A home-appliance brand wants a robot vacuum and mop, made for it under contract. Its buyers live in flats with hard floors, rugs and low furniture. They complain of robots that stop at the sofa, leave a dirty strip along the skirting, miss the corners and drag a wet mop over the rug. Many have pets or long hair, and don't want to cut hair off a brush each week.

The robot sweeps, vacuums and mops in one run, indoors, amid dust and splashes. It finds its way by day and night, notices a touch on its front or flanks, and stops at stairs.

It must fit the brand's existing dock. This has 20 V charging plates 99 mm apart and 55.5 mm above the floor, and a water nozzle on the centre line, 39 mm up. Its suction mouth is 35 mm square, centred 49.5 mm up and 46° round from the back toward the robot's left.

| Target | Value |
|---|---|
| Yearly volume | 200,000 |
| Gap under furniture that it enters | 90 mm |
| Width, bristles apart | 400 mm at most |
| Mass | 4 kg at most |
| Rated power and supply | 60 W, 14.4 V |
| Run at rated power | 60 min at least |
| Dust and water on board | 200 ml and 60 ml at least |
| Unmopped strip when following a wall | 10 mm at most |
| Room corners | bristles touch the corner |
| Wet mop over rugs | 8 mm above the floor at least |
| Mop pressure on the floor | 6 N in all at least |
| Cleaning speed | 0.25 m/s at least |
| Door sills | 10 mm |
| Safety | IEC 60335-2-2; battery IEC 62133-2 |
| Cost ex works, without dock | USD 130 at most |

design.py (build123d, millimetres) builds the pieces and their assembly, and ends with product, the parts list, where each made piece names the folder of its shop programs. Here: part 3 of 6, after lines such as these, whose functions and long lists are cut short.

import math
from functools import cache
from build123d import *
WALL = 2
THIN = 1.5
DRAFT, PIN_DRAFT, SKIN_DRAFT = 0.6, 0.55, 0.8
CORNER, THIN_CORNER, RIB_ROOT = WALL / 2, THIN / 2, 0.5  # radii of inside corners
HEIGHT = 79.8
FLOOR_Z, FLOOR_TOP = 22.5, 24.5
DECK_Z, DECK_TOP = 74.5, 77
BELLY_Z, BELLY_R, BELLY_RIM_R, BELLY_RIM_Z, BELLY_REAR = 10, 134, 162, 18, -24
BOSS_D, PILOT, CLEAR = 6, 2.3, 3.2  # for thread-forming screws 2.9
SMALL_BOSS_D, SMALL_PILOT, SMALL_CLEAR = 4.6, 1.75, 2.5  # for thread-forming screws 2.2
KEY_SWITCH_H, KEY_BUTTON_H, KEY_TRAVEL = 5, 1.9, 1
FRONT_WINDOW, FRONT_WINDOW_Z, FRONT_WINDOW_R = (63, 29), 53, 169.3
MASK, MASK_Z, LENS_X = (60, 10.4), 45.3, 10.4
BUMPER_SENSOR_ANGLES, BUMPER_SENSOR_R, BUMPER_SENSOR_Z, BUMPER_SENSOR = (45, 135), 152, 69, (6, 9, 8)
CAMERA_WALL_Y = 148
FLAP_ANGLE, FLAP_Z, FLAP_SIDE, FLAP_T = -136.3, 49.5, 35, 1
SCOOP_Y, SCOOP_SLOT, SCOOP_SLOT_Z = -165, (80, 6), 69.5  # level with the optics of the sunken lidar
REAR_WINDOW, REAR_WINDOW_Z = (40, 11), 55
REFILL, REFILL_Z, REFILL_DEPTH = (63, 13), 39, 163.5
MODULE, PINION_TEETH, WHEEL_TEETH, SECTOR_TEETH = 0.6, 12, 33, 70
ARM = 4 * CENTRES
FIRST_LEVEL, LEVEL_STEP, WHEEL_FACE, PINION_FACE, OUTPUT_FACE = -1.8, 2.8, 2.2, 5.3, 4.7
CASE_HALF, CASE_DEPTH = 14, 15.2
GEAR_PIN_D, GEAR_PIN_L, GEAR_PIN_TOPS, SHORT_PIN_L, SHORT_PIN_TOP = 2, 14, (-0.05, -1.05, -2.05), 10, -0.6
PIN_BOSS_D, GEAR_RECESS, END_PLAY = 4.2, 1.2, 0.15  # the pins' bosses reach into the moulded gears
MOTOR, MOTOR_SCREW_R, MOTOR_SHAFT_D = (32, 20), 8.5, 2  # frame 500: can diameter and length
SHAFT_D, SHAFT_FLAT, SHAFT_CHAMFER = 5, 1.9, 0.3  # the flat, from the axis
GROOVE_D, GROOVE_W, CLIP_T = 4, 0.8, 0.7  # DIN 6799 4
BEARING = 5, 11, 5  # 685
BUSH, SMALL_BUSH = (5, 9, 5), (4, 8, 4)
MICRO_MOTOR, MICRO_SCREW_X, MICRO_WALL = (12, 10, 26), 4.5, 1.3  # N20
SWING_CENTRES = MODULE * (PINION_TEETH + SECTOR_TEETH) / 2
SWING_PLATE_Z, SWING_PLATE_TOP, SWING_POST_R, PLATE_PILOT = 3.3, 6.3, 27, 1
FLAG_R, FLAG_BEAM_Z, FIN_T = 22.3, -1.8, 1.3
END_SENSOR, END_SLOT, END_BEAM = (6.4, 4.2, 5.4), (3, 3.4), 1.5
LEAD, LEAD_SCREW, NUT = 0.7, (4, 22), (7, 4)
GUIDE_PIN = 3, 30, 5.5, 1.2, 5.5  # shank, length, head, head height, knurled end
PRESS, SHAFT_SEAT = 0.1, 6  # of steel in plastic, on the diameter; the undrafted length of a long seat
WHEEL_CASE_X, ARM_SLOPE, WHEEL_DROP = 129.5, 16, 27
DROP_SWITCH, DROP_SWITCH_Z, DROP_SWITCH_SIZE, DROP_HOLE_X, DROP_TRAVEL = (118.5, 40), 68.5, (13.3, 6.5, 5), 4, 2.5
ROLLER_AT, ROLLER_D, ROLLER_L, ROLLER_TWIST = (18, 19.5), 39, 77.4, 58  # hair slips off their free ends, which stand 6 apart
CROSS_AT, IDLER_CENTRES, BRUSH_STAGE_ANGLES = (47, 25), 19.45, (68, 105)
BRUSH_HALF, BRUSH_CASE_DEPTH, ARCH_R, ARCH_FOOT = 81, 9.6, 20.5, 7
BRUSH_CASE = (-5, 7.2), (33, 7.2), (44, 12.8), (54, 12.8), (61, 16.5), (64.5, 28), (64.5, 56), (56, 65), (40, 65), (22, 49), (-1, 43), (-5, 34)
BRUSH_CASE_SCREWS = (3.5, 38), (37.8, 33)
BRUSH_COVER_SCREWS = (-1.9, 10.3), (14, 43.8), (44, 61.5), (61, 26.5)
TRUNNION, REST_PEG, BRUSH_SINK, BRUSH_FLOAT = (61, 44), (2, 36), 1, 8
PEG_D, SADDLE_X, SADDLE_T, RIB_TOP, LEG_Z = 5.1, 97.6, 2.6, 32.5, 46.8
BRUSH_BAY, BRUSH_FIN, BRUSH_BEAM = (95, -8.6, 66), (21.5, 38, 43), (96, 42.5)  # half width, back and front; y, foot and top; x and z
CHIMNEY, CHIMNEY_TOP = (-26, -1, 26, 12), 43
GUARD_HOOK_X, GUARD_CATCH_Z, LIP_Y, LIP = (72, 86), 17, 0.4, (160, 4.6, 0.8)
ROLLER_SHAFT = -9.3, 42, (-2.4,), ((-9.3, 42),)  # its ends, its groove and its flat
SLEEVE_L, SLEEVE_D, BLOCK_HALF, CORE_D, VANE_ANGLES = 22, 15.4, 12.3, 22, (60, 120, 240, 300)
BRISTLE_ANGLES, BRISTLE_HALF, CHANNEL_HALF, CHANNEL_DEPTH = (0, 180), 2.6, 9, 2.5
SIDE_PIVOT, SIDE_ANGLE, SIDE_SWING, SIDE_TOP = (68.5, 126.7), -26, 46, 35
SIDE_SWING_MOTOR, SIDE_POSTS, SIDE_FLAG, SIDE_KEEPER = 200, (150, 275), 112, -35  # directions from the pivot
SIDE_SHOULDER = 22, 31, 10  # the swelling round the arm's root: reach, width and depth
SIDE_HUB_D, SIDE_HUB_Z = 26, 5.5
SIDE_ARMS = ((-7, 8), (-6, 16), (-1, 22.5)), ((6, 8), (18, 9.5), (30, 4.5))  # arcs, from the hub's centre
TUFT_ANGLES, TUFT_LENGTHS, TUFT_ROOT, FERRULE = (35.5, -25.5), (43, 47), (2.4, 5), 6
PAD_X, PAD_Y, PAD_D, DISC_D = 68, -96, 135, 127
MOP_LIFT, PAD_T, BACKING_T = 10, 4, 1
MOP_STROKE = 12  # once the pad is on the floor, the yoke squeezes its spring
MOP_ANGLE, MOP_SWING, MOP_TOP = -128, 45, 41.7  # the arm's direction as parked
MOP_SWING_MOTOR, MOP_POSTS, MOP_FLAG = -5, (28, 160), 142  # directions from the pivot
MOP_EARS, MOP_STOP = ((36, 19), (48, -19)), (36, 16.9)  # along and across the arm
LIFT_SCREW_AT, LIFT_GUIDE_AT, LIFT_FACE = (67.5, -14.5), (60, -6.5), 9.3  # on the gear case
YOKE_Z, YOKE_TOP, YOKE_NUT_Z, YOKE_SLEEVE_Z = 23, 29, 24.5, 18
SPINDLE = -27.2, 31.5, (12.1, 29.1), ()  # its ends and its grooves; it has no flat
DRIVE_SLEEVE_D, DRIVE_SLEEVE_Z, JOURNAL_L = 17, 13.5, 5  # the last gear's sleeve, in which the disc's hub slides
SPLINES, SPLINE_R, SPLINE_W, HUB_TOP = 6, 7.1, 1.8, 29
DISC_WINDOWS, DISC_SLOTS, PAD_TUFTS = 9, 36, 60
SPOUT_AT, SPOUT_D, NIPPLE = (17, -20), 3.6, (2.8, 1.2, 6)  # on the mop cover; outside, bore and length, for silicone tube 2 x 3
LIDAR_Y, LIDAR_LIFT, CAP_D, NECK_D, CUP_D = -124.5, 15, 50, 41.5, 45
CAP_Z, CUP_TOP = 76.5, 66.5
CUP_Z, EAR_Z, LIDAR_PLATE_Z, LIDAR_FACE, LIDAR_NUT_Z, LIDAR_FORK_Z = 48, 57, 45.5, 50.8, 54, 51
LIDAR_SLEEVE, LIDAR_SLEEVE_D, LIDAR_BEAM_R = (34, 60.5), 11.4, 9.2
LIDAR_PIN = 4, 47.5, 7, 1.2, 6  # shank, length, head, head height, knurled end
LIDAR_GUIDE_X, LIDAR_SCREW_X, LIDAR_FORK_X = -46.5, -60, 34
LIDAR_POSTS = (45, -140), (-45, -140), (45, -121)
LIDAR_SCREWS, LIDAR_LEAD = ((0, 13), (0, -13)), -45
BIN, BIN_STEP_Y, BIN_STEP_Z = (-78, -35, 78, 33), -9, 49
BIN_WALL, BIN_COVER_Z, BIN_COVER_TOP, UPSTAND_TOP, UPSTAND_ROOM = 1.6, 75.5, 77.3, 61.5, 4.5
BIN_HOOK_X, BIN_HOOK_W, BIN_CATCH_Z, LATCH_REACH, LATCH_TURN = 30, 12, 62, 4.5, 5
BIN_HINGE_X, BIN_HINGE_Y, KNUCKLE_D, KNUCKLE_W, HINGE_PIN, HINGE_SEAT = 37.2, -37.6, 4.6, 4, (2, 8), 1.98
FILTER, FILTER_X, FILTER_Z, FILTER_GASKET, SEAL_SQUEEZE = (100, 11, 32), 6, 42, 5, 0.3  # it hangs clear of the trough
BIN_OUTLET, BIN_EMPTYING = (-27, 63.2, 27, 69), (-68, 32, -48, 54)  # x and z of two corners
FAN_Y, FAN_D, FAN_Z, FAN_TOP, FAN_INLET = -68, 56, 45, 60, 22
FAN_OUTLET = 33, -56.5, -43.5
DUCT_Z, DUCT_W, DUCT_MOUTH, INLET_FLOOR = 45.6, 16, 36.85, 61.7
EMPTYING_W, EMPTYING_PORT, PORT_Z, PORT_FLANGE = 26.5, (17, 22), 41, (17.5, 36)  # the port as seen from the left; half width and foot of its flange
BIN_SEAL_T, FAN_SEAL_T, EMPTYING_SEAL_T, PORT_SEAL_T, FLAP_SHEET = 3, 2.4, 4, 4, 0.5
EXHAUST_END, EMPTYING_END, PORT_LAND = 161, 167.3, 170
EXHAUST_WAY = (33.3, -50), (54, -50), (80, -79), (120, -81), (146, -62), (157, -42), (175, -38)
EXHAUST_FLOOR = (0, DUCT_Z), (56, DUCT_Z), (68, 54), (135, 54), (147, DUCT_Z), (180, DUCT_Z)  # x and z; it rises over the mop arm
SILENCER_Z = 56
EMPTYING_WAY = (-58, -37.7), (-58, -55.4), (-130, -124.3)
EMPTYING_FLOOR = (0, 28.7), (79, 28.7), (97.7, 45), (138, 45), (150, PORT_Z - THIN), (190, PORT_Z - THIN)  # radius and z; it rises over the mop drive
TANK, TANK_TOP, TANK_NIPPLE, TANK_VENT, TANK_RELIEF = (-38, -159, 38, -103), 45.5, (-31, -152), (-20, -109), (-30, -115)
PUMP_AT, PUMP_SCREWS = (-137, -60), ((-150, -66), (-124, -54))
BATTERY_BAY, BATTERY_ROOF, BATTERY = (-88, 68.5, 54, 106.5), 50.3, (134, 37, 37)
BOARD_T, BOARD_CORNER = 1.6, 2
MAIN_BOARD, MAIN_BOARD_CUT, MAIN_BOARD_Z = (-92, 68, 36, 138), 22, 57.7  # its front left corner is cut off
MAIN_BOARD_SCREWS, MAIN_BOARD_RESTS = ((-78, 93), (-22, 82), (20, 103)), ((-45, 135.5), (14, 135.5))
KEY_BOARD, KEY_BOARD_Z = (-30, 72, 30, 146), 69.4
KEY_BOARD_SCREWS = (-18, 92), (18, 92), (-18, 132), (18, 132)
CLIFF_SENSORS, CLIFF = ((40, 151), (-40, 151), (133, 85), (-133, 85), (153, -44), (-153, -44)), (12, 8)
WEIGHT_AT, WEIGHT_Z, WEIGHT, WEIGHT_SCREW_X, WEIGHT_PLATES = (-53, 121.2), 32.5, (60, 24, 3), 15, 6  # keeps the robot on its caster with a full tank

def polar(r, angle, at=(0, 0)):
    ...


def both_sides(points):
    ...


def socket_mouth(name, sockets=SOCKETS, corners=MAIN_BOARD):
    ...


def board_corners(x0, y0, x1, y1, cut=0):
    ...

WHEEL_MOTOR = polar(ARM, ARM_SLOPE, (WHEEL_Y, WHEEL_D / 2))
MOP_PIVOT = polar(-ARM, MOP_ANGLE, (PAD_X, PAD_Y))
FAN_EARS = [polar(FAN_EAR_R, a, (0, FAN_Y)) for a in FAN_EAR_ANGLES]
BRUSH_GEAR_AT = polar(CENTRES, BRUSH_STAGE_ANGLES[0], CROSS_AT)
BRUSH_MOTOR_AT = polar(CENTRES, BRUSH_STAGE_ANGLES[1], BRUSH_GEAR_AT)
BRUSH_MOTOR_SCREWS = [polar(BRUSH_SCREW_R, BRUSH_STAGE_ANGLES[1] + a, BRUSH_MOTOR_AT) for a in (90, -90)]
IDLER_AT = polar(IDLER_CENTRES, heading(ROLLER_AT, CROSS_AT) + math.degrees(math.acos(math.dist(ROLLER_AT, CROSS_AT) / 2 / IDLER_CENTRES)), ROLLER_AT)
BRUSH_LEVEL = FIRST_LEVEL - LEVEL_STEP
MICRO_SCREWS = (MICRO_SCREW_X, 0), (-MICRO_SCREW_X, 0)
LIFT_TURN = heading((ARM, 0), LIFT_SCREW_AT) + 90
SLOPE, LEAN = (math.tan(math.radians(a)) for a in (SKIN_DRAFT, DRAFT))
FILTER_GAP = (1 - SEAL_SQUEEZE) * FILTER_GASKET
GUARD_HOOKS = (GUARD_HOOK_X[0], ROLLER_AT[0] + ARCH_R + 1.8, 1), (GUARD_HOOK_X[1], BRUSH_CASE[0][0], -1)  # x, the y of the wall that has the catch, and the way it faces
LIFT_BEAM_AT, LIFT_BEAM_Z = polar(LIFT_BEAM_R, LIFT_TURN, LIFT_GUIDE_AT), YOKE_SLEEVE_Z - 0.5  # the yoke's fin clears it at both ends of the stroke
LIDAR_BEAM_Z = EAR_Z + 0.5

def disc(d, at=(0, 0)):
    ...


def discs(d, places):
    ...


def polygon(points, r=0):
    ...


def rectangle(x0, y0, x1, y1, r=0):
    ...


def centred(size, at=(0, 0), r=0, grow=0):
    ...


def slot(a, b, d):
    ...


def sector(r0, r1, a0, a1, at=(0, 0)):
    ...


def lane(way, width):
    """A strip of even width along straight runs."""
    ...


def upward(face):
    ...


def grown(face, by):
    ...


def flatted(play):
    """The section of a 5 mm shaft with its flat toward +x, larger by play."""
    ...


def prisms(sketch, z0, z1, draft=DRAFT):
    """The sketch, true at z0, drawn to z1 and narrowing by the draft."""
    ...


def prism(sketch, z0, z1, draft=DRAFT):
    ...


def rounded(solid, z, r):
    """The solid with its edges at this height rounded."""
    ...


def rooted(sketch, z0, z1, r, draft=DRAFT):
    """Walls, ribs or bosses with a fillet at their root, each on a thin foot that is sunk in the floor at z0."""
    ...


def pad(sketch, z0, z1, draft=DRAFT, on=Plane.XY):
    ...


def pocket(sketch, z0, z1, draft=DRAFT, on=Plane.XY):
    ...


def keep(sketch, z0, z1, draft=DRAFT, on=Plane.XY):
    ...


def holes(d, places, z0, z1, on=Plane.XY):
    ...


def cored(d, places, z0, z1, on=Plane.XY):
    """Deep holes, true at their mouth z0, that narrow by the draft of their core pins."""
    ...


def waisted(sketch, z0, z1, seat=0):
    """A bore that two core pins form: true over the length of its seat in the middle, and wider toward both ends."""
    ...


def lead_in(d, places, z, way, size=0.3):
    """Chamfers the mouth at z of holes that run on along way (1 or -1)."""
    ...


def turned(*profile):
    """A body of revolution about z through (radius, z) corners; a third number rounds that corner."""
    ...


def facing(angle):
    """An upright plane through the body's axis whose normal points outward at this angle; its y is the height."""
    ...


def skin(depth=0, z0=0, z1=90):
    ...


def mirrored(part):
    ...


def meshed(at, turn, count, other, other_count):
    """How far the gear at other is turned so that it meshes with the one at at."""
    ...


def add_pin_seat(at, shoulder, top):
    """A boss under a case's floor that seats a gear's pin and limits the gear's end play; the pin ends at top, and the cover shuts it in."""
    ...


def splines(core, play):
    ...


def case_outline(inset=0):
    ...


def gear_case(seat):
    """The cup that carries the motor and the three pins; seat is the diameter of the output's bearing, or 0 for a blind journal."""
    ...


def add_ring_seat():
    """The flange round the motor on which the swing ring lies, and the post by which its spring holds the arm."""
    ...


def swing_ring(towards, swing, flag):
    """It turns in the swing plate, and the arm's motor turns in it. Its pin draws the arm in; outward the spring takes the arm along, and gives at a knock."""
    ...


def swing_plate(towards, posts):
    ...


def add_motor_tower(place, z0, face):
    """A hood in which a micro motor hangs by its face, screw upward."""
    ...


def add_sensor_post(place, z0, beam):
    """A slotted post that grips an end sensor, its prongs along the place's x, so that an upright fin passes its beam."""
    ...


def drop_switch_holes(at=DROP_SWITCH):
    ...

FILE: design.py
def make_roller_block():
    """A roller's two bearings and the shroud of its gear; x is up. With the guard off, it slides down out of the case with its roller."""
    outline = lambda half: disc(2 * half) + rectangle(-half, -half, 0, half)
    inner, outer = -THIN - 0.1, -2 * THIN - 0.1
    with BuildPart() as block:
        pad(outline(BLOCK_HALF), inner, outer, 0)
        pad((outline(BLOCK_HALF) - outline(BLOCK_HALF - 1.4)) & (rectangle(-20, -20, 3, 20) + rectangle(0, -1.2, 20, 1.2)), outer, 0.1 - BRUSH_CASE_DEPTH)
        pad(disc(SLEEVE_D), inner, SLEEVE_L)
        holes(BEARING[1] + 0.4, [(0, 0)], outer, -THIN)
        cored(BEARING[1] + 0.01, [(0, 0)], -THIN, BEARING[2] - THIN)
        cored(BEARING[1] + 0.01, [(0, 0)], SLEEVE_L, SLEEVE_L - BEARING[2])
        lead_in(BEARING[1], [(0, 0)], SLEEVE_L, -1)
        pocket(disc(BEARING[1] - 1.4), 0, SLEEVE_L)
    return block.part


def brush_case(motor):
    """The gear case at the left end of the brush, which may carry the motor; its x and y are the robot's y and z."""
    outline, (y, z) = polygon(BRUSH_CASE, 3), ROLLER_AT
    with BuildPart() as case:
        pad(outline, 0, -BRUSH_CASE_DEPTH)
        back = GUARD_HOOKS[1][1]
        pad(rectangle(back - 1.3, GUARD_CATCH_Z - 2, back + 0.5, GUARD_CATCH_Z), 0, -BRUSH_CASE_DEPTH)  # the guard's catch
        add(rounded(prism(grown(outline, -1.3), -BRUSH_CASE_DEPTH, -THIN), -THIN, THIN_CORNER), mode=Mode.SUBTRACT)
        pad(discs(SMALL_BOSS_D, BRUSH_COVER_SCREWS), -THIN, -BRUSH_CASE_DEPTH)
        add_pin_seat(IDLER_AT, BRUSH_LEVEL, SHORT_PIN_TOP)
        pad(disc(BUSH[1] + 3, CROSS_AT), 0, BUSH[2] - THIN + 1.2)
        cored(BUSH[1] + 0.01, [CROSS_AT], -THIN, BUSH[2] - THIN)
        lead_in(BUSH[1], [CROSS_AT], -THIN, 1)
        holes(BUSH[1] - 2.4, [CROSS_AT], 0, BUSH[2])
        pocket(slot(ROLLER_AT, (y, 0), SLEEVE_D + 0.3), 0, -THIN, 0)  # the roller block's way out
        pocket(rectangle(y - BLOCK_HALF - 0.2, 0, y + BLOCK_HALF + 0.2, z), -THIN, -BRUSH_CASE_DEPTH, -DRAFT)
        cored(SMALL_PILOT, BRUSH_COVER_SCREWS, -BRUSH_CASE_DEPTH, -THIN)
        holes(SMALL_CLEAR, BRUSH_CASE_SCREWS, 0, -THIN)
        if motor:
            add_pin_seat(BRUSH_GEAR_AT, FIRST_LEVEL - GEAR_RECESS, SHORT_PIN_TOP)
            holes(10.1, [BRUSH_MOTOR_AT], 0, -THIN)
            holes(2.8, BRUSH_MOTOR_SCREWS, 0, -THIN)
    return case.part


def make_left_brush_case():
    return brush_case(True)


def make_right_brush_case():
    return mirrored(brush_case(False))


@cache
def make_left_brush_cover():
    top, under = -BRUSH_CASE_DEPTH, -BRUSH_CASE_DEPTH - THIN
    with BuildPart() as cover:
        pad(grown(polygon(BRUSH_CASE, 3), -0.1), top, under, 0)
        pad([disc(PEG_D, at) - disc(2, at) for at in (TRUNNION, REST_PEG)], under, BRUSH_HALF - SADDLE_X - 3)
        pad(disc(6.8, TRUNNION) - disc(4, TRUNNION), under, BRUSH_HALF - SADDLE_X + SADDLE_T / 2 + 0.2, 0)  # it keeps the housing in the middle of its bay
        pad(discs(SMALL_BOSS_D, [IDLER_AT, BRUSH_GEAR_AT]), under, under - 0.6, 0)
        holes(GEAR_PIN_D + 0.05, [IDLER_AT, BRUSH_GEAR_AT], SHORT_PIN_TOP - SHORT_PIN_L - 0.05, top)
        lead_in(GEAR_PIN_D + 0.05, [IDLER_AT, BRUSH_GEAR_AT], top, -1, 0.2)
        holes(SMALL_CLEAR, BRUSH_COVER_SCREWS, under, top)
    return cover.part


def make_right_brush_cover():
    """Its fin leaves the sensor's beam when the brush is up."""
    y, foot, top = BRUSH_FIN
    with BuildPart() as cover:
        add(make_left_brush_cover())
        pad(rectangle(y - FIN_T / 2, foot, y + FIN_T / 2, top), -BRUSH_CASE_DEPTH - THIN, BRUSH_HALF - BRUSH_BEAM[0] - 1.2)
        mirror(about=Plane.XZ, mode=Mode.REPLACE)
    return cover.part


def core_outside():
    return prism(disc(CORE_D), 0.6, 0.6 + ROLLER_L)


def make_roller_core():
    web = ROLLER_SHAFT[1]
    with BuildPart() as core:
        add(core_outside())
        for d, end, z in ((CORE_D - 3.6, 0.6, web - WALL), (CORE_D - 4.2, 0.6 + ROLLER_L, web)):
            add(rounded(prism(disc(d), end, z), z, CORNER), mode=Mode.SUBTRACT)
        add(rooted(disc(9), web - WALL, SLEEVE_L + 1.5, CORNER))
        pad(disc(6.8), SLEEVE_L + 1.5, SLEEVE_L, 0)
        waisted(flatted(-0.06), SLEEVE_L, web, SHAFT_SEAT)  # pressed on; the flat drives it
    return core.part


def twisted(section, hand):
    return Solid.extrude_linear_with_rotation(Pos(0, 0, 0.6) * Rot(0, 0, -hand * ROLLER_TWIST / 2) * section, (0, 0, 0.6), (0, 0, ROLLER_L), hand * ROLLER_TWIST)


def roller_vanes(hand):
    """A rubber sleeve with four spiral vanes that carry hair to its free end, and two channels in which the bristle strips are bonded."""
    section = disc(CORE_D + 2.6) + [Rot(0, 0, a) * rectangle(CORE_D / 2, -0.6, ROLLER_D / 2, 0.6) for a in VANE_ANGLES]
    for a in BRISTLE_ANGLES:
        section += sector(CORE_D / 2, CORE_D / 2 + 1.3 + CHANNEL_DEPTH, a - CHANNEL_HALF, a + CHANNEL_HALF) - sector(CORE_D / 2 + 1.3, ROLLER_D, a - BRISTLE_HALF, a + BRISTLE_HALF)
    with BuildPart() as sleeve:
        add(twisted(section.face(), hand))
        add(core_outside(), mode=Mode.SUBTRACT)
    return sleeve.part


def make_left_roller_vanes():
    return roller_vanes(1)


def make_right_roller_vanes():
    return roller_vanes(-1)


def make_bristle_row(hand):
    with BuildPart() as row:
        add(twisted(sector(CORE_D / 2 + 1.3, ROLLER_D / 2 - 0.1, -BRISTLE_HALF, BRISTLE_HALF), hand))
    return row.part


# Side brush


def make_side_arm():
    with BuildPart() as arm:
        add(gear_case(0))
        add_ring_seat()
        reach, width, depth = SIDE_SHOULDER
        pad(slot((0, 0), (reach, 0), width) - case_outline(1), 0, -depth)
        add(Pos(ARM, 0) * turned((0, 0), (9, 0), (8.6, 0.6), (0, 0.9)))  # the round cap over the hub
    return arm.part


def make_side_swing_ring():
    return swing_ring(SIDE_SWING_MOTOR - SIDE_ANGLE, SIDE_SWING, SIDE_FLAG - SIDE_ANGLE)


def make_side_swing_plate():
    return swing_plate(SIDE_SWING_MOTOR, SIDE_POSTS)


def tuft_place(k):
    """The mouth of an arm's socket; z runs along the tuft."""
    return Plane((*polar(FERRULE, TUFT_ANGLES[k], SIDE_ARMS[k][-1]), SIDE_HUB_Z + 2.1), x_dir=(*polar(1, TUFT_ANGLES[k] + 90), 0), z_dir=(*polar(1, TUFT_ANGLES[k]), 0))


def side_hub_blank():
    z, r, top = SIDE_HUB_Z, SIDE_HUB_D / 2, SIDE_TOP - CASE_DEPTH - THIN - 2.2
    with BuildPart() as hub:
        add(turned((0, z), (r - 0.1, z), (r - 0.4, top), (r - 2, top), (r - 2.2, z + WALL), (4.7, z + WALL), (4.5, top + 1.6), (0, top + 1.6)))
        for points, angle in zip(SIDE_ARMS, TUFT_ANGLES):
            middle = Edge.make_three_point_arc(*points)
            sides = [Edge.make_three_point_arc(*(middle @ t + (middle % t).cross(Vector(0, 0, way * 1.7)) for t in (0, 0.5, 1))) for way in (1, -1)]
            band = upward(Face(Wire([*sides, *(Edge.make_line(sides[0] @ t, sides[1] @ t) for t in (0, 1))])))
            pad(band, z, z + 3, 0)
            pad(lane([polar(-1.5, angle, points[-1]), polar(FERRULE, angle, points[-1])], 4.8), z, z + 4.2)
        pocket(Rot(0, 0, SIDE_ANGLE) * flatted(0.1), top + 1.6, z + 3.5)
        holes(4.8, [(0, 0)], z, z + WALL)
        holes(SMALL_CLEAR, [(0, 0)], z, z + 3.5)
    return hub.part


def make_side_hub():
    with BuildPart() as hub:
        add(side_hub_blank())
        for k in range(2):
            holes(TUFT_ROOT[0], [(0, 0)], 1, -TUFT_ROOT[1], tuft_place(k))
    return hub.part


def make_tuft(k):
    length, drop = TUFT_LENGTHS[k], SIDE_HUB_Z + 0.75
    with BuildPart() as tuft:
        pad(disc(TUFT_ROOT[0] + 0.08), 0.8 - TUFT_ROOT[1], 0, 0)
        for z, low, wide, high in ((0, 0, 1.1, 1), (length / 2, 0.72 * drop, 1.7, 1.2), (length, drop, 2.4, 1.3)):
            with BuildSketch(Plane.XY.offset(z)):
                with Locations((0, -low)):
                    Ellipse(wide, high)
        loft()
    return tuft.part


# Mops


def mop_case(swings):
    tower, sensor = Pos(LIFT_SCREW_AT) * Rot(0, 0, LIFT_TURN), Pos(LIFT_BEAM_AT) * Rot(0, 0, LIFT_TURN + 180)
    with BuildPart() as case:
        add(gear_case(BUSH[1]))
        pad(lane([(ARM, 0), LIFT_SCREW_AT], 15) + sensor * rectangle(-5.6, -4.9, 3, 4.9) - case_outline(1), 0, -THIN, 0)
        add_sensor_post(sensor, 0, LIFT_BEAM_Z)
        add_motor_tower(tower, -THIN, LIFT_FACE)
        stop = YOKE_SLEEVE_Z - MOP_STROKE
        pad(disc(6.2, LIFT_GUIDE_AT) + lane([LIFT_GUIDE_AT, polar(4.8, LIFT_TURN - 90, LIFT_GUIDE_AT)], 2), 0, stop)
        holes(GUIDE_PIN[0] - 0.08, [LIFT_GUIDE_AT], -THIN, stop)
        lead_in(GUIDE_PIN[0] - 0.08, [LIFT_GUIDE_AT], stop, -1)
        if swings:
            add_ring_seat()
        else:
            pad([slot((x, 0), (x, y), 8) - case_outline(1) for x, y in MOP_EARS], 0, -THIN, 0)
            holes(CLEAR, MOP_EARS, 0, -THIN)
    return case.part


def make_right_mop_case():
    return mop_case(True)


def make_left_mop_case():
    return mirrored(mop_case(False))


def make_mop_swing_ring():
    return swing_ring(MOP_SWING_MOTOR - MOP_ANGLE, MOP_SWING, MOP_FLAG - MOP_ANGLE)


def make_mop_swing_plate():
    return swing_plate(MOP_SWING_MOTOR, MOP_POSTS)


@cache
def make_right_yoke():
    """The guide lies between spindle and screw, and is as long as the screw is far from it, so that the yoke doesn't jam."""
    spindle, under = (ARM, 0), YOKE_TOP - WALL
    bosses = (spindle, 8.6, SHAFT_D + 0.2, YOKE_Z), (LIFT_GUIDE_AT, 6, GUIDE_PIN[0] + 0.1, YOKE_SLEEVE_Z), (LIFT_SCREW_AT, 10.4, NUT[0] - PRESS, YOKE_NUT_Z)
    with BuildPart() as yoke:
        pad(slot(spindle, LIFT_SCREW_AT, 9) + disc(10.8, LIFT_SCREW_AT), under, YOKE_TOP, 0)
        pad(lane([spindle, LIFT_SCREW_AT], WALL), under, YOKE_NUT_Z + 0.2, 0)
        pad(lane([LIFT_GUIDE_AT, polar(1.3, LIFT_TURN, LIFT_BEAM_AT)], FIN_T), YOKE_TOP, YOKE_SLEEVE_Z)  # the end sensor's fin
        for at, d, _, foot in bosses:
            pad(disc(d, at), under, foot)
        for at, _, bore, foot in bosses:
            pocket(disc(bore, at), YOKE_TOP, foot, -PIN_DRAFT * (at == LIFT_GUIDE_AT))
            lead_in(bore, [at], foot, 1)
    return yoke.part


def make_left_yoke():
    return mirrored(make_right_yoke())


def make_mop_disc():
    z, r = MOP_LIFT + PAD_T + BACKING_T, DISC_D / 2
    seat = MOP_TOP + SPINDLE[0]
    with BuildPart() as plate:
        add(turned((0, z - 3.7), (17, z - 3.7), (17.3, z), (r, z), (r - 0.1, z + 2.8), (r - 1.3, z + 2.8), (r - 1.4, z + THIN), (15.8, z + THIN), (15.5, z - 2.3), (0, z - 2.3)))
        pad([disc(2 * ring + 1) - disc(2 * ring - 1) for ring in (51, 54)], z + THIN, z + 2.1, 0)
        add(prism(splines(8.8, 0), z - 2.3, HUB_TOP) & turned((0, 0), (SPLINE_R + 1, 0), (SPLINE_R + 1, HUB_TOP - 2.5), (SPLINE_R - 1.5, HUB_TOP), (0, HUB_TOP)))
        inner = DRIVE_SLEEVE_D / 2 + 1
        profile = turned((inner, z - 3), (16.2, z - 3), (16.2, z + 1), (57, z + 1), (57, z + 2.2), (48, z + 4.2), (inner + 0.3, z + 4.2))
        spoke = profile & prism(rectangle(0, -0.85, r, 0.85), z - 3, z + 5)
        add([Rot(0, 0, 360 * (k + 0.5) / DISC_WINDOWS) * spoke for k in range(DISC_WINDOWS)])
        windows = [Rot(0, 0, 360 * k / DISC_WINDOWS) * sector(37, 47.5, -16.5, 16.5) for k in range(DISC_WINDOWS)]
        slots = [Rot(0, 0, 360 * k / DISC_SLOTS) * sector(r - 5, r - 2.4, -4, 4) for k in range(DISC_SLOTS)]
        pocket([w.fillet_2d(2.5, w.vertices()) for w in windows] + slots, z, z + 3, 0)
        pocket(disc(SHAFT_D + 0.08), seat, HUB_TOP, -PIN_DRAFT)
        lead_in(SHAFT_D + 0.3, [(0, 0)], HUB_TOP, -1, 0.5)
        holes(6.1, [(0, 0)], z - 3.7, seat)  # the magnet's seat
    return plate.part


def make_pad_backing():
    with BuildPart() as backing:
        pad(disc(DISC_D) - disc(36), 0, BACKING_T, 0)
    return backing.part


def pad_corners():
    """The fringe of the pile, as (x, y, radius)"""
    return [(*polar(PAD_D / 2 + (0.4, -2.4)[k % 2], 180 * k / PAD_TUFTS), 1.2) for k in range(2 * PAD_TUFTS)]


def make_mop_cloth():
    with BuildPart() as cloth:
        pad(polygon([p[:2] for p in pad_corners()], 1.2) - disc(36), 0, PAD_T, 0)
    return cloth.part


# Lidar


def make_lidar_bracket():
    """The guide pin stands in a well beside the tank."""
    z, guide, fork, posts = LIDAR_PLATE_Z, (LIDAR_GUIDE_X, 0), (LIDAR_FORK_X, 0), [(x, y - LIDAR_Y) for x, y in LIDAR_POSTS]
    seat, foot = LIDAR_SLEEVE[0], LIDAR_SLEEVE[1] - LIDAR_PIN[1] + LIDAR_LIFT
    with BuildPart() as bracket:
        pad(rectangle(LIDAR_SCREW_X - 7.5, -20, 49.5, 9, 1.5) + centred((10.4, 12), (LIDAR_GUIDE_X, LIDAR_BEAM_R)), z, z + WALL, 0)
        pad(disc(LIDAR_SLEEVE_D + 4.2, guide), z, seat - WALL)
        pad(disc(7.6, guide), seat - WALL, foot)
        pad(disc(6.6, fork), z + WALL, LIDAR_FORK_Z - 0.3)
        add_motor_tower(Pos(LIDAR_SCREW_X, 0) * Rot(0, 0, 90), z, LIDAR_FACE)
        add_sensor_post(Pos(LIDAR_GUIDE_X, LIDAR_BEAM_R) * Rot(0, 0, -90), z + WALL, LIDAR_BEAM_Z)
        pocket(disc(LIDAR_SLEEVE_D + 1, guide), z + WALL, seat)
        pocket(lane([guide, (LIDAR_GUIDE_X, LIDAR_BEAM_R + 2.2)], 2.6), z + WALL, EAR_Z - LIDAR_LIFT + 0.5)
        for d, at, z0, z1 in ((LIDAR_PIN[0], guide, seat, foot), (GUIDE_PIN[0], fork, LIDAR_FORK_Z - 0.3, z)):
            holes(d - 0.08, [at], z0, z1)
            lead_in(d - 0.08, [at], z0, -1)
        holes(CLEAR, posts, z, z + WALL)
        pocket([slot(at, (0, 0), 7) for at in LIDAR_SCREWS], z, z + WALL, 0)
    return bracket.part


def make_lidar_cup():
    """One long sleeve with two bushes guides it, close beside the screw; the slotted eye opposite only keeps it from turning."""
    r, guide, fork, nut, (foot, top) = CUP_D / 2, (LIDAR_GUIDE_X, 0), (LIDAR_FORK_X, 0), (LIDAR_SCREW_X, 0), LIDAR_SLEEVE
    eye = lambda d: slot((LIDAR_FORK_X - 0.5, 0), (LIDAR_FORK_X + 0.5, 0), d)
    with BuildPart() as cup:
        add(turned((0, CUP_Z), (r - 0.1, CUP_Z), (r, EAR_Z), (r - 0.15, CUP_TOP), (NECK_D / 2 - 0.05, CUP_TOP), (NECK_D / 2 - 0.08, CUP_TOP - 2.5), (r - 2.6, CUP_TOP - 2.5), (r - 2.8, CUP_Z + THIN), (0, CUP_Z + THIN)))
        pad((slot(nut, (LIDAR_FORK_X + 0.5, 0), 7) + disc(10.6, nut)) - disc(CUP_D - 2), EAR_Z, EAR_Z + WALL, 0)  # ears
        pad([disc(LIDAR_SLEEVE_D, guide), eye(6)], EAR_Z, top)
        pad(disc(LIDAR_SLEEVE_D, guide), EAR_Z, foot)
        pad(eye(6), EAR_Z, LIDAR_FORK_Z)
        pad([rectangle(r - 1, -1.1, LIDAR_FORK_X, 1.1), rectangle(1 - r, -1.1, LIDAR_GUIDE_X, 1.1)], EAR_Z, LIDAR_FORK_Z + 0.5)
        pad(disc(10.2, nut) + lane([nut, guide], 2), EAR_Z, LIDAR_NUT_Z, 0)
        pad(lane([guide, (LIDAR_GUIDE_X, LIDAR_BEAM_R + 1.3)], FIN_T), EAR_Z, EAR_Z - LIDAR_LIFT + 1)  # this fin clears the end sensor's beam at both ends of the stroke
        waisted(disc(6, guide), foot, top)
        for z, way in ((foot, 1), (top, -1)):
            cored(SMALL_BUSH[1] - 0.02, [guide], z, z + way * SMALL_BUSH[2])
            lead_in(SMALL_BUSH[1] - 0.02, [guide], z, way)
        pocket(eye(GUIDE_PIN[0] + 0.1), top, LIDAR_FORK_Z, -PIN_DRAFT)
        holes(NUT[0] - PRESS, [nut], top, LIDAR_NUT_Z)
        lead_in(NUT[0] - PRESS, [nut], LIDAR_NUT_Z, 1)
        holes(2.4, LIDAR_SCREWS, CUP_Z, CUP_Z + THIN)
        pocket(lane([polar(r - 5, LIDAR_LEAD), polar(r + 1, LIDAR_LEAD)], 7), CUP_Z, CUP_Z + 5.5)  # for the scanner's lead
    return cup.part


def make_lidar_window():
    r, foot, top = NECK_D / 2, CUP_TOP - 2.5, CAP_Z + 1.5
    with BuildPart() as window:
        add(turned((r - 1.5, foot), (r - 0.12, foot), (r - 0.27, top), (r - 1.3, top)))
    return window.part


def make_lidar_cap():
    r, seat = CAP_D / 2, NECK_D / 2 - 0.21
    with BuildPart() as cap:
        add(turned((0, CAP_Z + THIN), (seat, CAP_Z + THIN), (seat, CAP_Z), (r - 1.6, CAP_Z), (r, HEIGHT - 1.5), (r, HEIGHT, 0.6), (0, HEIGHT)))
    return cap.part

# Bin, ducts and tank


def bin_body(inset):
    x0, y0, x1, y1 = BIN
    outline = lambda front: grown(rectangle(x0, y0, x1, front, 4), -inset) if inset else rectangle(x0, y0, x1, front, 4)
    upper, lower = (rounded(prism(outline(front), DECK_Z, z + inset), z + inset, 1.5 * BIN_WALL - inset) for front, z in ((y1, BIN_STEP_Z), (BIN_STEP_Y, FLOOR_TOP)))
    return upper + lower


def bin_latches(out0, out1, width):
    """Rectangles before the bin, from out0 to out1 outside it."""
    return [rectangle(x - width / 2, BIN[3] + out0, x + width / 2, BIN[3] + out1) for x in (BIN_HOOK_X, -BIN_HOOK_X)]


def leaning(plane, at, lean):
    """On a drafted upright face that lies so far out along the plane's normal at the height of the deck."""
    return plane * Pos(0, DECK_Z, at) * Rot(lean, 0, 0) * Pos(0, -DECK_Z)


def bin_flap_place():
    return leaning(facing(-90).location, -BIN[1] - FLAP_SHEET, DRAFT)


def filter_place():
    """On the inside of the bin's back wall, at the middle of the filter's lower edge."""
    return leaning(facing(90).location, BIN[1] + BIN_WALL, -DRAFT) * Pos(-FILTER_X, FILTER_Z)


def make_bin():
    socket, axle, r = grown(rectangle(*CHIMNEY, 3), UPSTAND_ROOM), (BIN_HINGE_Y, DECK_Z), KNUCKLE_D / 2
    lug = disc(KNUCKLE_D, axle) + polygon([(BIN[1] + 0.5, DECK_Z - 5.5), (BIN[1] + 0.5, DECK_Z), axle, (axle[0], DECK_Z + r), (axle[0] - 3.6, DECK_Z + r), (axle[0] - 3.6, DECK_Z - 1.5)])  # its shoulder stops the open cover
    with BuildPart() as box:
        add(bin_body(0))  # its rounded foot leads it in past the seals
        y, z, cove = BIN_STEP_Y - (DECK_Z - BIN_STEP_Z) * LEAN, BIN_STEP_Z, BIN_WALL / 2
        pad(rectangle(y - cove, z - cove, y + cove, z + cove) - disc(2 * cove, (y + cove, z - cove)), BIN[0] + 5, BIN[2] - 5, 0, facing(0))  # the fillet under the step
        pad(bin_latches(-1, 1.1, 10), DECK_Z, BIN_CATCH_Z)
        add(bin_body(BIN_WALL), mode=Mode.SUBTRACT)
        for side in (1, -1):
            pad(lug, side * BIN_HINGE_X, side * (BIN_HINGE_X + KNUCKLE_W), 0, facing(0))
            pad(centred((1.4, 3), (FILTER_X + side * 30, BIN[1] + BIN_WALL + 1.5)), FLOOR_TOP + BIN_WALL, FILTER_Z - 1.9)  # the cradle stands on these
        holes(HINGE_SEAT, [axle], -50, 50, facing(0))
        front = CHIMNEY[3] + UPSTAND_ROOM
        add(rooted([grown(socket, BIN_WALL), rectangle(CHIMNEY[0], front + 4.2, CHIMNEY[2], front + 5.6)], BIN_STEP_Z + BIN_WALL, UPSTAND_TOP, cove))  # seat of the inlet flap
        pocket(socket, BIN_STEP_Z, UPSTAND_TOP)
        pocket(grown(socket, 0.7), BIN_STEP_Z, BIN_STEP_Z + 1, 45)
        pocket([rectangle(*BIN_OUTLET, 2), rectangle(*BIN_EMPTYING, 2)], 1 - BIN[1], -2.2 - BIN[1], 0, facing(-90))
        pocket(emptying_flap_outline(0.3), 0, 2, 0, Plane(bin_flap_place()))  # the flap lies flush, so that it slides past its seal
    return box.part


def make_filter_cradle():
    """The filter slides in from above and is pressed against the bin's back wall; the bars keep wads off it."""
    (w, t, h), depth = FILTER, FILTER_GAP + FILTER[1]
    with BuildPart() as cradle:
        pad(rectangle(-w / 2 - 2, -1.9, w / 2 + 2, h - 2.5), 0, depth + BIN_WALL)
        pocket(rectangle(-w / 2 - 0.4, -0.2, w / 2 + 0.4, h), 0, depth)
        pocket([centred((w / 8 - 2, h - 9), (w / 8.4 * (k - 3.5), h / 2 - 1.5), 1.5) for k in range(8)], depth, depth + BIN_WALL, 0)
    return cradle.part


def hook_windows():
    """The steel that forms the bin cover's hooks, and the bar between them, comes down through these."""
    half = BIN_HOOK_X - BIN_HOOK_W / 2 + 0.3
    return prisms(bin_latches(0.15, 1.7, 8.4), BIN_COVER_TOP, BIN_CATCH_Z, PIN_DRAFT) + prisms(rectangle(-half, BIN[3] + 0.15, half, BIN[3] + 5), BIN_COVER_TOP, BIN_CATCH_Z + 1, PIN_DRAFT)


def make_bin_cover():
    """It is hinged at the back. A finger under the bar at the front lifts both hooks off their catches."""
    outline, z, top, axle, r = rectangle(*BIN, 4), BIN_COVER_Z, BIN_COVER_TOP, (BIN_HINGE_Y, DECK_Z), KNUCKLE_D / 2
    knuckle = disc(KNUCKLE_D, axle) + rectangle(axle[0] - r, DECK_Z, axle[0] + r, top) + rectangle(axle[0], z, BIN[1] + 1, top)
    out = lambda by, height: (BIN[3] + by, height)
    foot = BIN_CATCH_Z - 2
    with BuildPart() as cover:
        pad(outline + bin_latches(-1, 3.1, BIN_HOOK_W), z, top, 0)
        pad((grown(outline, -1.8) - grown(outline, -3.3)) & rectangle(-80, BIN_STEP_Y, 80, 40), z, z - 3, 0)
        for side in (1, -1):
            add(rounded(*rooted(centred((15, 34), (side * 42, 8), 5), z, z - 7, BIN_WALL / 2), z - 7, 1.5 * BIN_WALL))  # finger wells
            add(rounded(prism(centred((15, 34), (side * 42, 8), 5, -BIN_WALL), top, z - 5.4), z - 5.4, BIN_WALL / 2), mode=Mode.SUBTRACT)
            pad(knuckle, side * (BIN_HINGE_X - 0.15), side * (BIN_HINGE_X - KNUCKLE_W), 0, facing(0))
        holes(HINGE_PIN[0] + 0.15, [axle], -50, 50, facing(0))
        pad(bin_latches(1.35, 3.1, BIN_HOOK_W), z, foot, PIN_DRAFT)
        add(hook_windows(), mode=Mode.SUBTRACT)
        for x in (BIN_HOOK_X, -BIN_HOOK_X):
            pad(polygon([out(1.6, foot + 0.1), out(0.35, BIN_CATCH_Z - 0.4), out(0.35, BIN_CATCH_Z), out(1.6, BIN_CATCH_Z)]), x - 4, x + 4, 0, facing(0))
        half = BIN_HOOK_X - BIN_HOOK_W / 2
        pad(rectangle(-half - 0.5, BIN[3] + 1.5, half + 0.5, BIN[3] + 2.95), foot + 3, foot, 0)
        pad(polygon([out(1.5, foot), out(LATCH_REACH - 1.4, foot - 3.8), out(LATCH_REACH, foot - 3.2), out(2.95, foot + 0.8)]), -half + 1, half - 1, 0, facing(0))
    return cover.part


def make_inlet_flap():
    """The air lifts it; at rest it keeps the dust in."""
    x0, y0, x1, y1 = CHIMNEY
    with BuildPart() as flap:
        pad(grown(rectangle(x0, y0, x1, y1 + 4, 3), UPSTAND_ROOM + 1.5), 0, FLAP_SHEET, 0)
    return flap.part


def emptying_flap_outline(grow):
    x0, z0, x1, z1 = BIN_EMPTYING
    return rectangle(x0 - 1.4 - grow, z0 - 1.5 - grow, x1 + 1.4 + grow, z1 + 4 + grow, 1.5)


def make_bin_flap():
    with BuildPart() as flap:
        pad(emptying_flap_outline(0), 0, FLAP_SHEET, 0)
    return flap.part


def make_inlet_duct():
    mouth, floor = -DUCT_MOUTH, INLET_FLOOR
    outline = lambda inset, front: polygon([(29.5 - inset, front), (29.5 - inset, -52), (14 - inset / 2, FAN_Y - 16 + inset), (inset / 2 - 14, FAN_Y - 16 + inset), (inset - 29.5, -52), (inset - 29.5, front)])
    with BuildPart() as duct:
        pad(outline(0, mouth - 0.5), DECK_Z, floor)
        pad(rectangle(-32.5, mouth - 1.8, 32.5, mouth), DECK_Z, floor - 3)
        add(rounded(prism(outline(THIN, mouth - 1.7), DECK_Z, floor + THIN), floor + THIN, THIN_CORNER), mode=Mode.SUBTRACT)
        pocket(rectangle(*BIN_OUTLET, 2), mouth + 1, mouth - 2.5, 0, facing(90))
        holes(FAN_INLET, [(0, FAN_Y)], floor, floor + THIN)
    return duct.part


def gasket(outline, opening, thickness):
    with BuildPart() as seal:
        pad(outline - opening, 0, thickness, 0)
    return seal.part


def make_bin_seal():
    x0, z0, x1, z1 = BIN_OUTLET
    return gasket(rectangle(x0 - 4.8, z0 - 4.6, x1 + 4.8, DECK_Z - 0.2), rectangle(x0 - 0.3, z0 - 0.2, x1 + 0.3, z1 + 0.3, 2), BIN_SEAL_T)


def make_fan_seal():
    return gasket(disc(FAN_INLET + 9), disc(FAN_INLET), FAN_SEAL_T)


def make_emptying_seal():
    half = EMPTYING_W / 2 + 2.55
    return gasket(rectangle(-half, EMPTYING_FLOOR[0][1] - 2.2, half, DECK_Z - 0.05), Pos(-EMPTYING_WAY[0][0], 0) * emptying_flap_outline(0.4), EMPTYING_SEAL_T)


def make_port_seal():
    (half, foot), inner = PORT_FLANGE, EMPTYING_W / 2 - 0.5
    return gasket(rectangle(0.4 - half, foot + 0.1, half - 0.4, DECK_Z - 0.2), rectangle(-inner, PORT_Z, inner, DECK_Z - 5.2, 1.5), PORT_SEAL_T)


def channel(way, width, floor, plane, inset=0):
    """A duct's outside, or the room so far inside it with its corners rounded: it hangs from the deck along its way, down to a floor that is drawn on the plane."""
    above = polygon([*((u, z + 1.15 * inset) for u, z in floor), (floor[-1][0], HEIGHT), (floor[0][0], HEIGHT)])
    room = (prism(lane(way, width - 2 * inset), DECK_Z, FLOOR_TOP) & plane.location * prism(above, -150, 150, 0)).solid()
    floors, walls = ({edge for face in room.faces() if low < face.normal_at().Z < high for edge in face.edges()} for low, high in ((-2, -0.1), (-0.1, 0.1)))
    return room.fillet(THIN_CORNER, [edge for edge in room.edges() if edge in floors & walls]) if inset else room


def make_exhaust_duct():
    """It ends short of the wall, so that the air reaches all slots of the grille."""
    x, y0, y1 = FAN_OUTLET
    with BuildPart() as duct:
        add(channel(EXHAUST_WAY, DUCT_W, EXHAUST_FLOOR, facing(-90)))
        keep(disc(2 * EXHAUST_END), DECK_Z, FLOOR_TOP)
        add(channel([(x + 2, EXHAUST_WAY[0][1]), *EXHAUST_WAY[1:]], DUCT_W, EXHAUST_FLOOR, facing(-90), THIN), mode=Mode.SUBTRACT)
        pocket(rectangle(y0 + 1.3, DUCT_Z + 1.9, y1 - 1.3, FAN_TOP - 1.3, 1), x, x + 3, 0, facing(0))
    return duct.part


def emptying_faces():
    """The emptying duct's two ends. They lean as the bin and the rear wall do, so that their seals are squeezed evenly."""
    x, y = EMPTYING_WAY[0]
    return leaning(facing(90).location, y, -DRAFT) * Pos(-x, 0), leaning(facing(FLAP_ANGLE).location, EMPTYING_END, -PIN_DRAFT)


def make_emptying_duct():
    (x, y), *rest = EMPTYING_WAY
    along, half = facing(FLAP_ANGLE - 90), EMPTYING_W / 2 + 2.75
    with BuildPart() as duct:
        add(channel([(x, y - 0.5), *rest], EMPTYING_W, EMPTYING_FLOOR, along))
        keep(Rot(0, 0, FLAP_ANGLE) * rectangle(0, -100, EMPTYING_END - 0.5, 100), DECK_Z, FLOOR_TOP)
        pad(rectangle(x - half, y - 1.9, x + half, y + 1), DECK_Z, EMPTYING_FLOOR[0][1] - 2.3)  # flanges for the two seals
        pad(Rot(0, 0, FLAP_ANGLE) * rectangle(EMPTYING_END - 1.7, -PORT_FLANGE[0], EMPTYING_END + 1, PORT_FLANGE[0]), DECK_Z, PORT_FLANGE[1])
        for face in emptying_faces():
            pocket(rectangle(-20, 0, 20, HEIGHT), 0, 3, 0, Plane(face))
        add(channel([(x, y + 2), *rest], EMPTYING_W, EMPTYING_FLOOR, along, THIN), mode=Mode.SUBTRACT)
    return duct.part


def make_silencer():
    """It lines one wall of the exhaust duct."""
    with BuildPart() as foam:
        pad(centred((32, DECK_Z - SILENCER_Z), r=1), 0, 4, 0)
    return foam.part


def make_tank():
    outline, top = rectangle(*TANK, 4), TANK_TOP - THIN
    with BuildPart() as tank:
        pad(outline, top, FLOOR_TOP)
        pocket(grown(outline, -THIN), top, FLOOR_TOP + THIN)
        holes(6, [(0, REFILL_Z)], -TANK[1] + 1, -TANK[1] - 3, facing(-90))
        holes(4, [TANK_RELIEF], FLOOR_TOP, FLOOR_TOP + THIN)  # overfilled, it drains through a valve on to the left pad
    return tank.part


def make_tank_lid():
    outline, z = rectangle(*TANK, 4), TANK_TOP - THIN
    with BuildPart() as lid:
        pad(outline, z, TANK_TOP, 0)
        pad(grown(outline, -THIN - 0.1) - grown(outline, -THIN - 1.2), z, z - THIN, 0)
        pad(disc(NIPPLE[0], TANK_NIPPLE), TANK_TOP, TANK_TOP + NIPPLE[2])
        pad(disc(4.6, TANK_NIPPLE), z, FLOOR_TOP + 3)  # dip tube
        cored(2.2, [TANK_NIPPLE], FLOOR_TOP + 3, z)
        cored(NIPPLE[1] + 0.1, [TANK_NIPPLE], z, TANK_TOP + NIPPLE[2])
        holes(4, [TANK_VENT], z, TANK_TOP)
    return lid.part


# Boards and counterweight


def board(corners, drilled):
    with BuildPart() as laminate:
        pad(polygon(corners, BOARD_CORNER), 0, BOARD_T, 0)
        pocket(drilled, 0, BOARD_T, 0)
    return laminate.part


def make_main_board():
    peg = disc(3, polar(-5.1, 0, socket_mouth("battery")))  # of the battery's socket, Micro-Fit 3.0
    return board(board_corners(*MAIN_BOARD, MAIN_BOARD_CUT), [*discs(3.2, MAIN_BOARD_SCREWS), peg])


def make_key_board():
    return board(board_corners(*KEY_BOARD), discs(2.7, KEY_BOARD_SCREWS))


def make_weight_plate():
    with BuildPart() as plate:
        pad(centred(WEIGHT, r=3), 0, WEIGHT[2], 0)
        holes(3.4, both_sides([(WEIGHT_SCREW_X, 0)]), 0, WEIGHT[2])
    return plate.part


# Bought parts


def make_screw(d, length, head, high, point=0.0):
    """A cross-recessed pan head screw; thread-forming ones have a point."""
    tip = [(0.1 * d, -length), (d / 2, point - length)] if point else [(d / 2 - 0.2, -length), (d / 2, 0.2 - length)]
    with BuildPart() as screw:
        add(turned((0, -length), *tip, (d / 2, 0), (head / 2, 0), (head / 2, 0.55 * high), (head / 3, high), (0, high)))
        pocket([centred((head / 2, d / 5)), centred((d / 5, head / 2))], high, high / 2, 0)
    return screw.part


def make_flat_screw():
    """A countersunk thread-forming screw 2.2 x 6.5."""
    with BuildPart() as screw:
        add(turned((0, -6.5), (0.2, -6.5), (1.1, -4.7), (1.1, -0.8), (1.9, 0), (0, 0)))
        pocket([centred((2, 0.45)), centred((0.45, 2))], 0, -0.6, 0)
    return screw.part


def make_ring(bore, outside, width):
    with BuildPart() as ring:
        pad(disc(outside) - disc(bore), 0, width, 0)
    return ring.part


def make_round(d, length):
    with BuildPart() as pin:
        pad(disc(d), 0, length, 0)
        chamfer(pin.edges().filter_by(GeomType.CIRCLE), 0.2)
    return pin.part


def make_clip():
    with BuildPart() as clip:
        pad(disc(9) - disc(GROOVE_D) - rectangle(0, -1.7, 5, 1.7), 0, CLIP_T, 0)
    return clip.part


def make_motor(d, length, screw_r=MOTOR_SCREW_R, shaft=MOTOR_SHAFT_D, encoder=False):
    """A can motor on z = 0, its shaft toward -z."""
    with BuildPart() as motor:
        pad(disc(d), 0, length, 0)
        fillet(motor.edges().filter_by(GeomType.CIRCLE), 0.8)
        pad(disc(10), 0, -THIN, 0)
        pad(disc(20 if encoder else 9), length, length + (4.5 if encoder else 1.5), 0)
        pad([centred((0.5, 2.8), (x, 0)) for x in (11, -11)], length, length + 3, 0)
        holes(shaft + 0.06, [(0, 0)], -THIN, length - 2)
        holes(2.5, [(0, screw_r), (0, -screw_r)], 0, 4)
    return motor.part


def make_motor_shaft(d):
    with BuildPart() as shaft:
        pad(disc(d), -6.5, 17.9, 0)
    return shaft.part


def make_micro_motor():
    """An N20 gear motor under z = 0, its shaft toward +z."""
    w, t, length = MICRO_MOTOR
    with BuildPart() as motor:
        pad(centred((w, t)), 0, -9, 0)
        pad(disc(w) & centred((w + 1, t)), -9, 2 - length, 0)
        pad([centred((0.4, 1.8), (x, 0)) for x in (4, -4)], 2 - length, -length, 0)
        pad(disc(4), 0, 0.8, 0)
        holes(3.06, [(0, 0)], 0.8, -4)
        holes(6.2, [(0, 0)], -2, -4)
        holes(1.6, MICRO_SCREWS, 0, -2.5)
    return motor.part


def make_micro_shaft(threaded):
    with BuildPart() as shaft:
        pad(disc(6), -3.9, -2.1, 0)
        pad(disc(3), -2.1, 1, 0)
        pad(disc(LEAD_SCREW[0]) if threaded else disc(3) & rectangle(-2, -2, 1, 2), 1, LEAD_SCREW[1] if threaded else 8, 0)
    return shaft.part


def make_fan():
    x, y0, y1 = FAN_OUTLET
    at, ears = (0, FAN_Y), FAN_EARS
    with BuildPart() as fan:
        pad(disc(FAN_D, at) + rectangle(0, y0, x, y1), FAN_Z + 1, FAN_TOP, 0)
        pad(disc(40, at), FAN_Z + 1, FAN_Z - 14, 0)
        pad(centred((10, 6), (0, FAN_Y + 22)), FAN_Z - 8, FAN_Z - 14, 0)  # its socket
        pad([slot(at, ear, 10) for ear in ears], FAN_Z, FAN_Z + 2, 0)
        pocket(disc(FAN_D - 2.6, at) + rectangle(0, y0 + 1.3, x + 1, y1 - 1.3), FAN_Z + 2.5, FAN_TOP - 1.3, 0)
        holes(FAN_INLET, [at], FAN_TOP - 2, FAN_TOP)
        holes(3.06, [at], FAN_Z - 10, FAN_Z + 3)
        holes(6, ears, FAN_Z, FAN_Z + 2)
    return fan.part


def make_impeller():
    with BuildPart() as impeller:
        pad(disc(3), FAN_Z - 9.9, FAN_Z + 3, 0)
        pad(disc(42), FAN_Z + 3, FAN_Z + 4.5, 0)
        pad([Rot(0, 0, 40 * k) * lane([(8, 0), (14, 4), (17, 11)], 0.8) for k in range(9)], FAN_Z + 4.5, FAN_TOP - 2, 0)
    return impeller.part


def make_grommet():
    with BuildPart() as grommet:
        add(turned((1.5, 0), (4.2, 0), (4.2, 2), (3, 2), (3, 4), (4.2, 4), (4.2, 6), (1.5, 6)))
    return grommet.part


def make_lidar_base():
    z = CUP_Z + THIN
    with BuildPart() as base:
        pad(disc(38), z, z + 13, 0)
        holes(8.1, [(0, 0)], z + 6, z + 13)
        holes(2, LIDAR_SCREWS, z, z + 4)
    return base.part


def make_lidar_head():
    z = CUP_Z + THIN + 13
    with BuildPart() as head:
        pad(disc(8), z - 6.9, z + 0.3, 0)
        pad(disc(35), z + 0.3, CAP_Z, 0)
        holes(SCOOP_SLOT[1], both_sides([(5, SCOOP_SLOT_Z)]), 14, 20, facing(90))
    return head.part


def make_battery():
    with BuildPart() as pack:
        pad(centred(BATTERY[:2], r=3), 0, BATTERY[2], 0)
        fillet(pack.edges().group_by(Axis.Z)[-1], 2)
        pad(centred((6.4, 9), (BATTERY[0] / 2 + 3.2, 12)), 0.5, 8, 0)  # its socket stands below the chassis, where a finger reaches it
    return pack.part


def make_filter():
    w, t, h = FILTER
    with BuildPart() as pleats:
        pad(rectangle(-w / 2, 0, w / 2, h), 0, t, 0)
        pocket([centred((1.4, h - 6), (3 * k, h / 2)) for k in range(-15, 16)], t, t - 1.5, 0)
    return pleats.part


def make_filter_gasket():
    (w, _, h), t = FILTER, FILTER_GASKET
    return gasket(rectangle(-w / 2, 0, w / 2, h), rectangle(t - w / 2, t, w / 2 - t, h - t), t)


def make_cover_cord():
    outline = rectangle(*BIN, 4)
    return gasket(outline, grown(outline, -BIN_WALL), (BIN_COVER_Z - DECK_Z) / (1 - SEAL_SQUEEZE))


def make_tank_vent():
    """Its bead snaps under the lid."""
    with BuildPart() as vent:
        add(turned((0.8, -3), (2, -3), (2.5, -THIN), (2.2, -THIN), (2.2, 0), (3.2, 0), (3.2, 1), (0, 1), (0, 0.7), (0.8, 0.7)))
    return vent.part


def make_camera():
    y = CAMERA_WALL_Y + WALL
    with BuildPart() as camera:
        pad(centred((58, 25), (0, FRONT_WINDOW_Z), 2), y, y + 8, 0)
        pad([*discs(7, both_sides([(LENS_X, MASK_Z)])), centred((8, 4), (-23, 57.8))], y + 8, y + 11.5, 0)
        holes(2, both_sides([(22, FRONT_WINDOW_Z)]), y, y + 4)
    return camera.part


def make_interrupter():
    with BuildPart() as fork:
        pad(centred(BUMPER_SENSOR), 0, BUMPER_SENSOR[2], 0)
        pocket(centred((7, 3)), 3, BUMPER_SENSOR[2], 0)
    return fork.part


def make_end_sensor():
    """Its beam runs along x through the origin."""
    with BuildPart() as fork:
        pad(centred(END_SENSOR), END_BEAM, END_BEAM - END_SENSOR[2], 0)
        pocket(centred((END_SLOT[0], 5)), END_BEAM, END_BEAM - END_SLOT[1], 0)
    return fork.part


def make_headroom_sensor():
    """Its gasket lies on the window and parts emitter from receiver."""
    with BuildPart() as sensor:
        pad(centred((11, 5.2), r=2), 0, -3, 0)
        holes(2.4, both_sides([(1.6, 0)]), 0, -0.4)
    return sensor.part


def make_antenna():
    with BuildPart() as foil:
        pad(centred((25, 9), r=1), 0, 0.4, 0)
    return foil.part


def make_wall_sensor():
    with BuildPart() as sensor:
        pad(centred((8, 18)), FLOOR_TOP, 66, 0)
        pad(rectangle(-8, 40, 8, 64, 2), 4, 5.5, 0, facing(0))
    return sensor.part


def make_cliff_sensor():
    with BuildPart() as sensor:
        pad(centred(CLIFF), FLOOR_Z, FLOOR_TOP + 3, 0)
        pad(centred(CLIFF, grow=0.8), FLOOR_TOP + 3, FLOOR_TOP + 6, 0)
    return sensor.part


def make_carpet_sensor():
    with BuildPart() as sensor:
        add(turned((0, BELLY_Z + 2), (6, BELLY_Z + 2), (6, FLOOR_TOP + 3), (7, FLOOR_TOP + 3), (7, FLOOR_TOP + 5), (0, FLOOR_TOP + 5)))
    return sensor.part


def make_drop_switch():
    with BuildPart() as switch:
        pad(centred(DROP_SWITCH_SIZE), 0, -DROP_SWITCH_SIZE[2], 0)
        pocket(rectangle(-1.6, 2, 1.6, 4) + rectangle(-2.1, 1.8 - DROP_TRAVEL, 2.1, 2.6), -0.9, -4.7, 0)
        holes(2.4, drop_switch_holes((0, 0)), 0, -DROP_SWITCH_SIZE[2])
    return switch.part


def make_drop_plunger():
    with BuildPart() as plunger:
        pad(rectangle(-1.5, 2, 1.5, 6.2) + rectangle(-2, 1.8, 2, 2.6), -1, -4.6, 0)
    return plunger.part


def make_key_switch():
    with BuildPart() as switch:
        pad(centred((6, 6)), 0, 3.8, 0)
        holes(3.6, [(0, 0)], KEY_SWITCH_H - KEY_BUTTON_H - KEY_TRAVEL, 3.8)
    return switch.part


def make_pump():
    z = FLOOR_TOP + 8
    with BuildPart() as pump:
        pad(disc(21, PUMP_AT), FLOOR_TOP + 0.5, z + 8, 0)
        pad(disc(15.5, PUMP_AT), z + 8, z + 28, 0)
        pad(slot(*PUMP_SCREWS, 7), z, z + WALL, 0)
        pad(discs(NIPPLE[0], [(x, z + 5) for x in (-5, 0, 5)]), 0, 14, 0, Plane(Pos(PUMP_AT) * facing(-65).location))  # an inlet and two outlets
        holes(CLEAR, PUMP_SCREWS, z, z + WALL)
    return pump.part


def make_refill_valve():
    """It is squeezed into the panel and the tank, and its bead snaps behind the tank's wall."""
    z = REFILL_DEPTH + 6
    with BuildPart() as valve:
        add(turned((1.5, z - 14), (2.8, z - 14), (3.6, z - 12.2), (3.3, z - 12.1), (3.3, z - 5), (4.3, z - 5), (4.3, z), (5, z), (5, z + 1), (3.2, z + 1), (1.5, z - 2)))
    return valve.part


def make_dock_receiver():
    with BuildPart() as receiver:
        pad(centred((16, 8), (0, REAR_WINDOW_Z)), 166, 173, 0)
        add(facing(-90).location.inverse() * skin(WALL), mode=Mode.INTERSECT)
    return receiver.part


# Where the copies stand

UP, DOWN, FRONT, REAR = (0, 0, 1), (0, 0, -1), (0, 1, 0), (0, -1, 0)
FLIP = Rot(180, 0, 0)
SIDES = {"right": 1, "left": -1}


def frame(origin, x_dir, z_dir, side=1):
    """A module's place on the right; its twin on the left has its y the other way round."""
    return Plane(*((side * v[0], v[1], v[2]) for v in (origin, x_dir, z_dir))).location


def down_at(places, z, on=Location()):
    return [on * Pos(*at, z) for at in places]


def up_at(places, z, on=Location()):
    return [on * Pos(*at, z) * FLIP for at in places]


WHEELS = {f"{s} wheel": frame((WHEEL_CASE_X, *WHEEL_MOTOR), (0, *polar(-1, ARM_SLOPE)), (-1, 0, 0), side) for s, side in SIDES.items()}
MOPS = {f"{s} mop": frame((*MOP_PIVOT, MOP_TOP), (*polar(1, MOP_ANGLE), 0), UP, side) for s, side in SIDES.items()}
BOXES = WHEELS | MOPS | {"side brush": frame((*SIDE_PIVOT, SIDE_TOP), (*polar(1, SIDE_ANGLE), 0), UP)}
OUTPUT = {name: box * Pos(ARM, 0) for name, box in BOXES.items()}
ENDS = {f"{s} roller": frame((BRUSH_HALF, 0, 0), FRONT, (-1, 0, 0), side) for s, side in SIDES.items()}
SWINGS = {"mop swing": (Pos(*MOP_PIVOT, MOP_TOP), MOP_SWING_MOTOR, MOP_POSTS), "side swing": (Pos(*SIDE_PIVOT, SIDE_TOP), SIDE_SWING_MOTOR, SIDE_POSTS)}
LIDAR, NOSE, TAIL = Pos(0, LIDAR_Y), facing(90).location, facing(-90).location


def hand(name):
    return SIDES[name.split()[0]]


def on_mop(name, at, z, turn=0):
    return BOXES[name] * Pos(at[0], hand(name) * at[1], z) * Rot(0, 0, hand(name) * turn)


def on_end(name, at, z, turn=0):
    return ENDS[name] * Pos(at[0], -hand(name) * at[1], z) * Rot(0, 0, -hand(name) * turn)


IDLER_TURN = meshed(ROLLER_AT, 0, WHEEL_TEETH, IDLER_AT, WHEEL_TEETH)
CROSS_TURN = meshed(IDLER_AT, IDLER_TURN, WHEEL_TEETH, CROSS_AT, WHEEL_TEETH)
BRUSH_GEAR_TURN = meshed(CROSS_AT, CROSS_TURN, WHEEL_TEETH, BRUSH_GEAR_AT, PINION_TEETH)
BRUSH_PINION_TURN = meshed(BRUSH_GEAR_AT, BRUSH_GEAR_TURN, WHEEL_TEETH, BRUSH_MOTOR_AT, PINION_TEETH)
BRUSH_DRIVE = on_end("left roller", BRUSH_MOTOR_AT, 0, BRUSH_STAGE_ANGLES[1])
SWING_MOTORS = {name: at * Pos(*polar(SWING_CENTRES, a), SWING_PLATE_TOP) * Rot(0, 0, a + 90) * FLIP for name, (at, a, _) in SWINGS.items()}
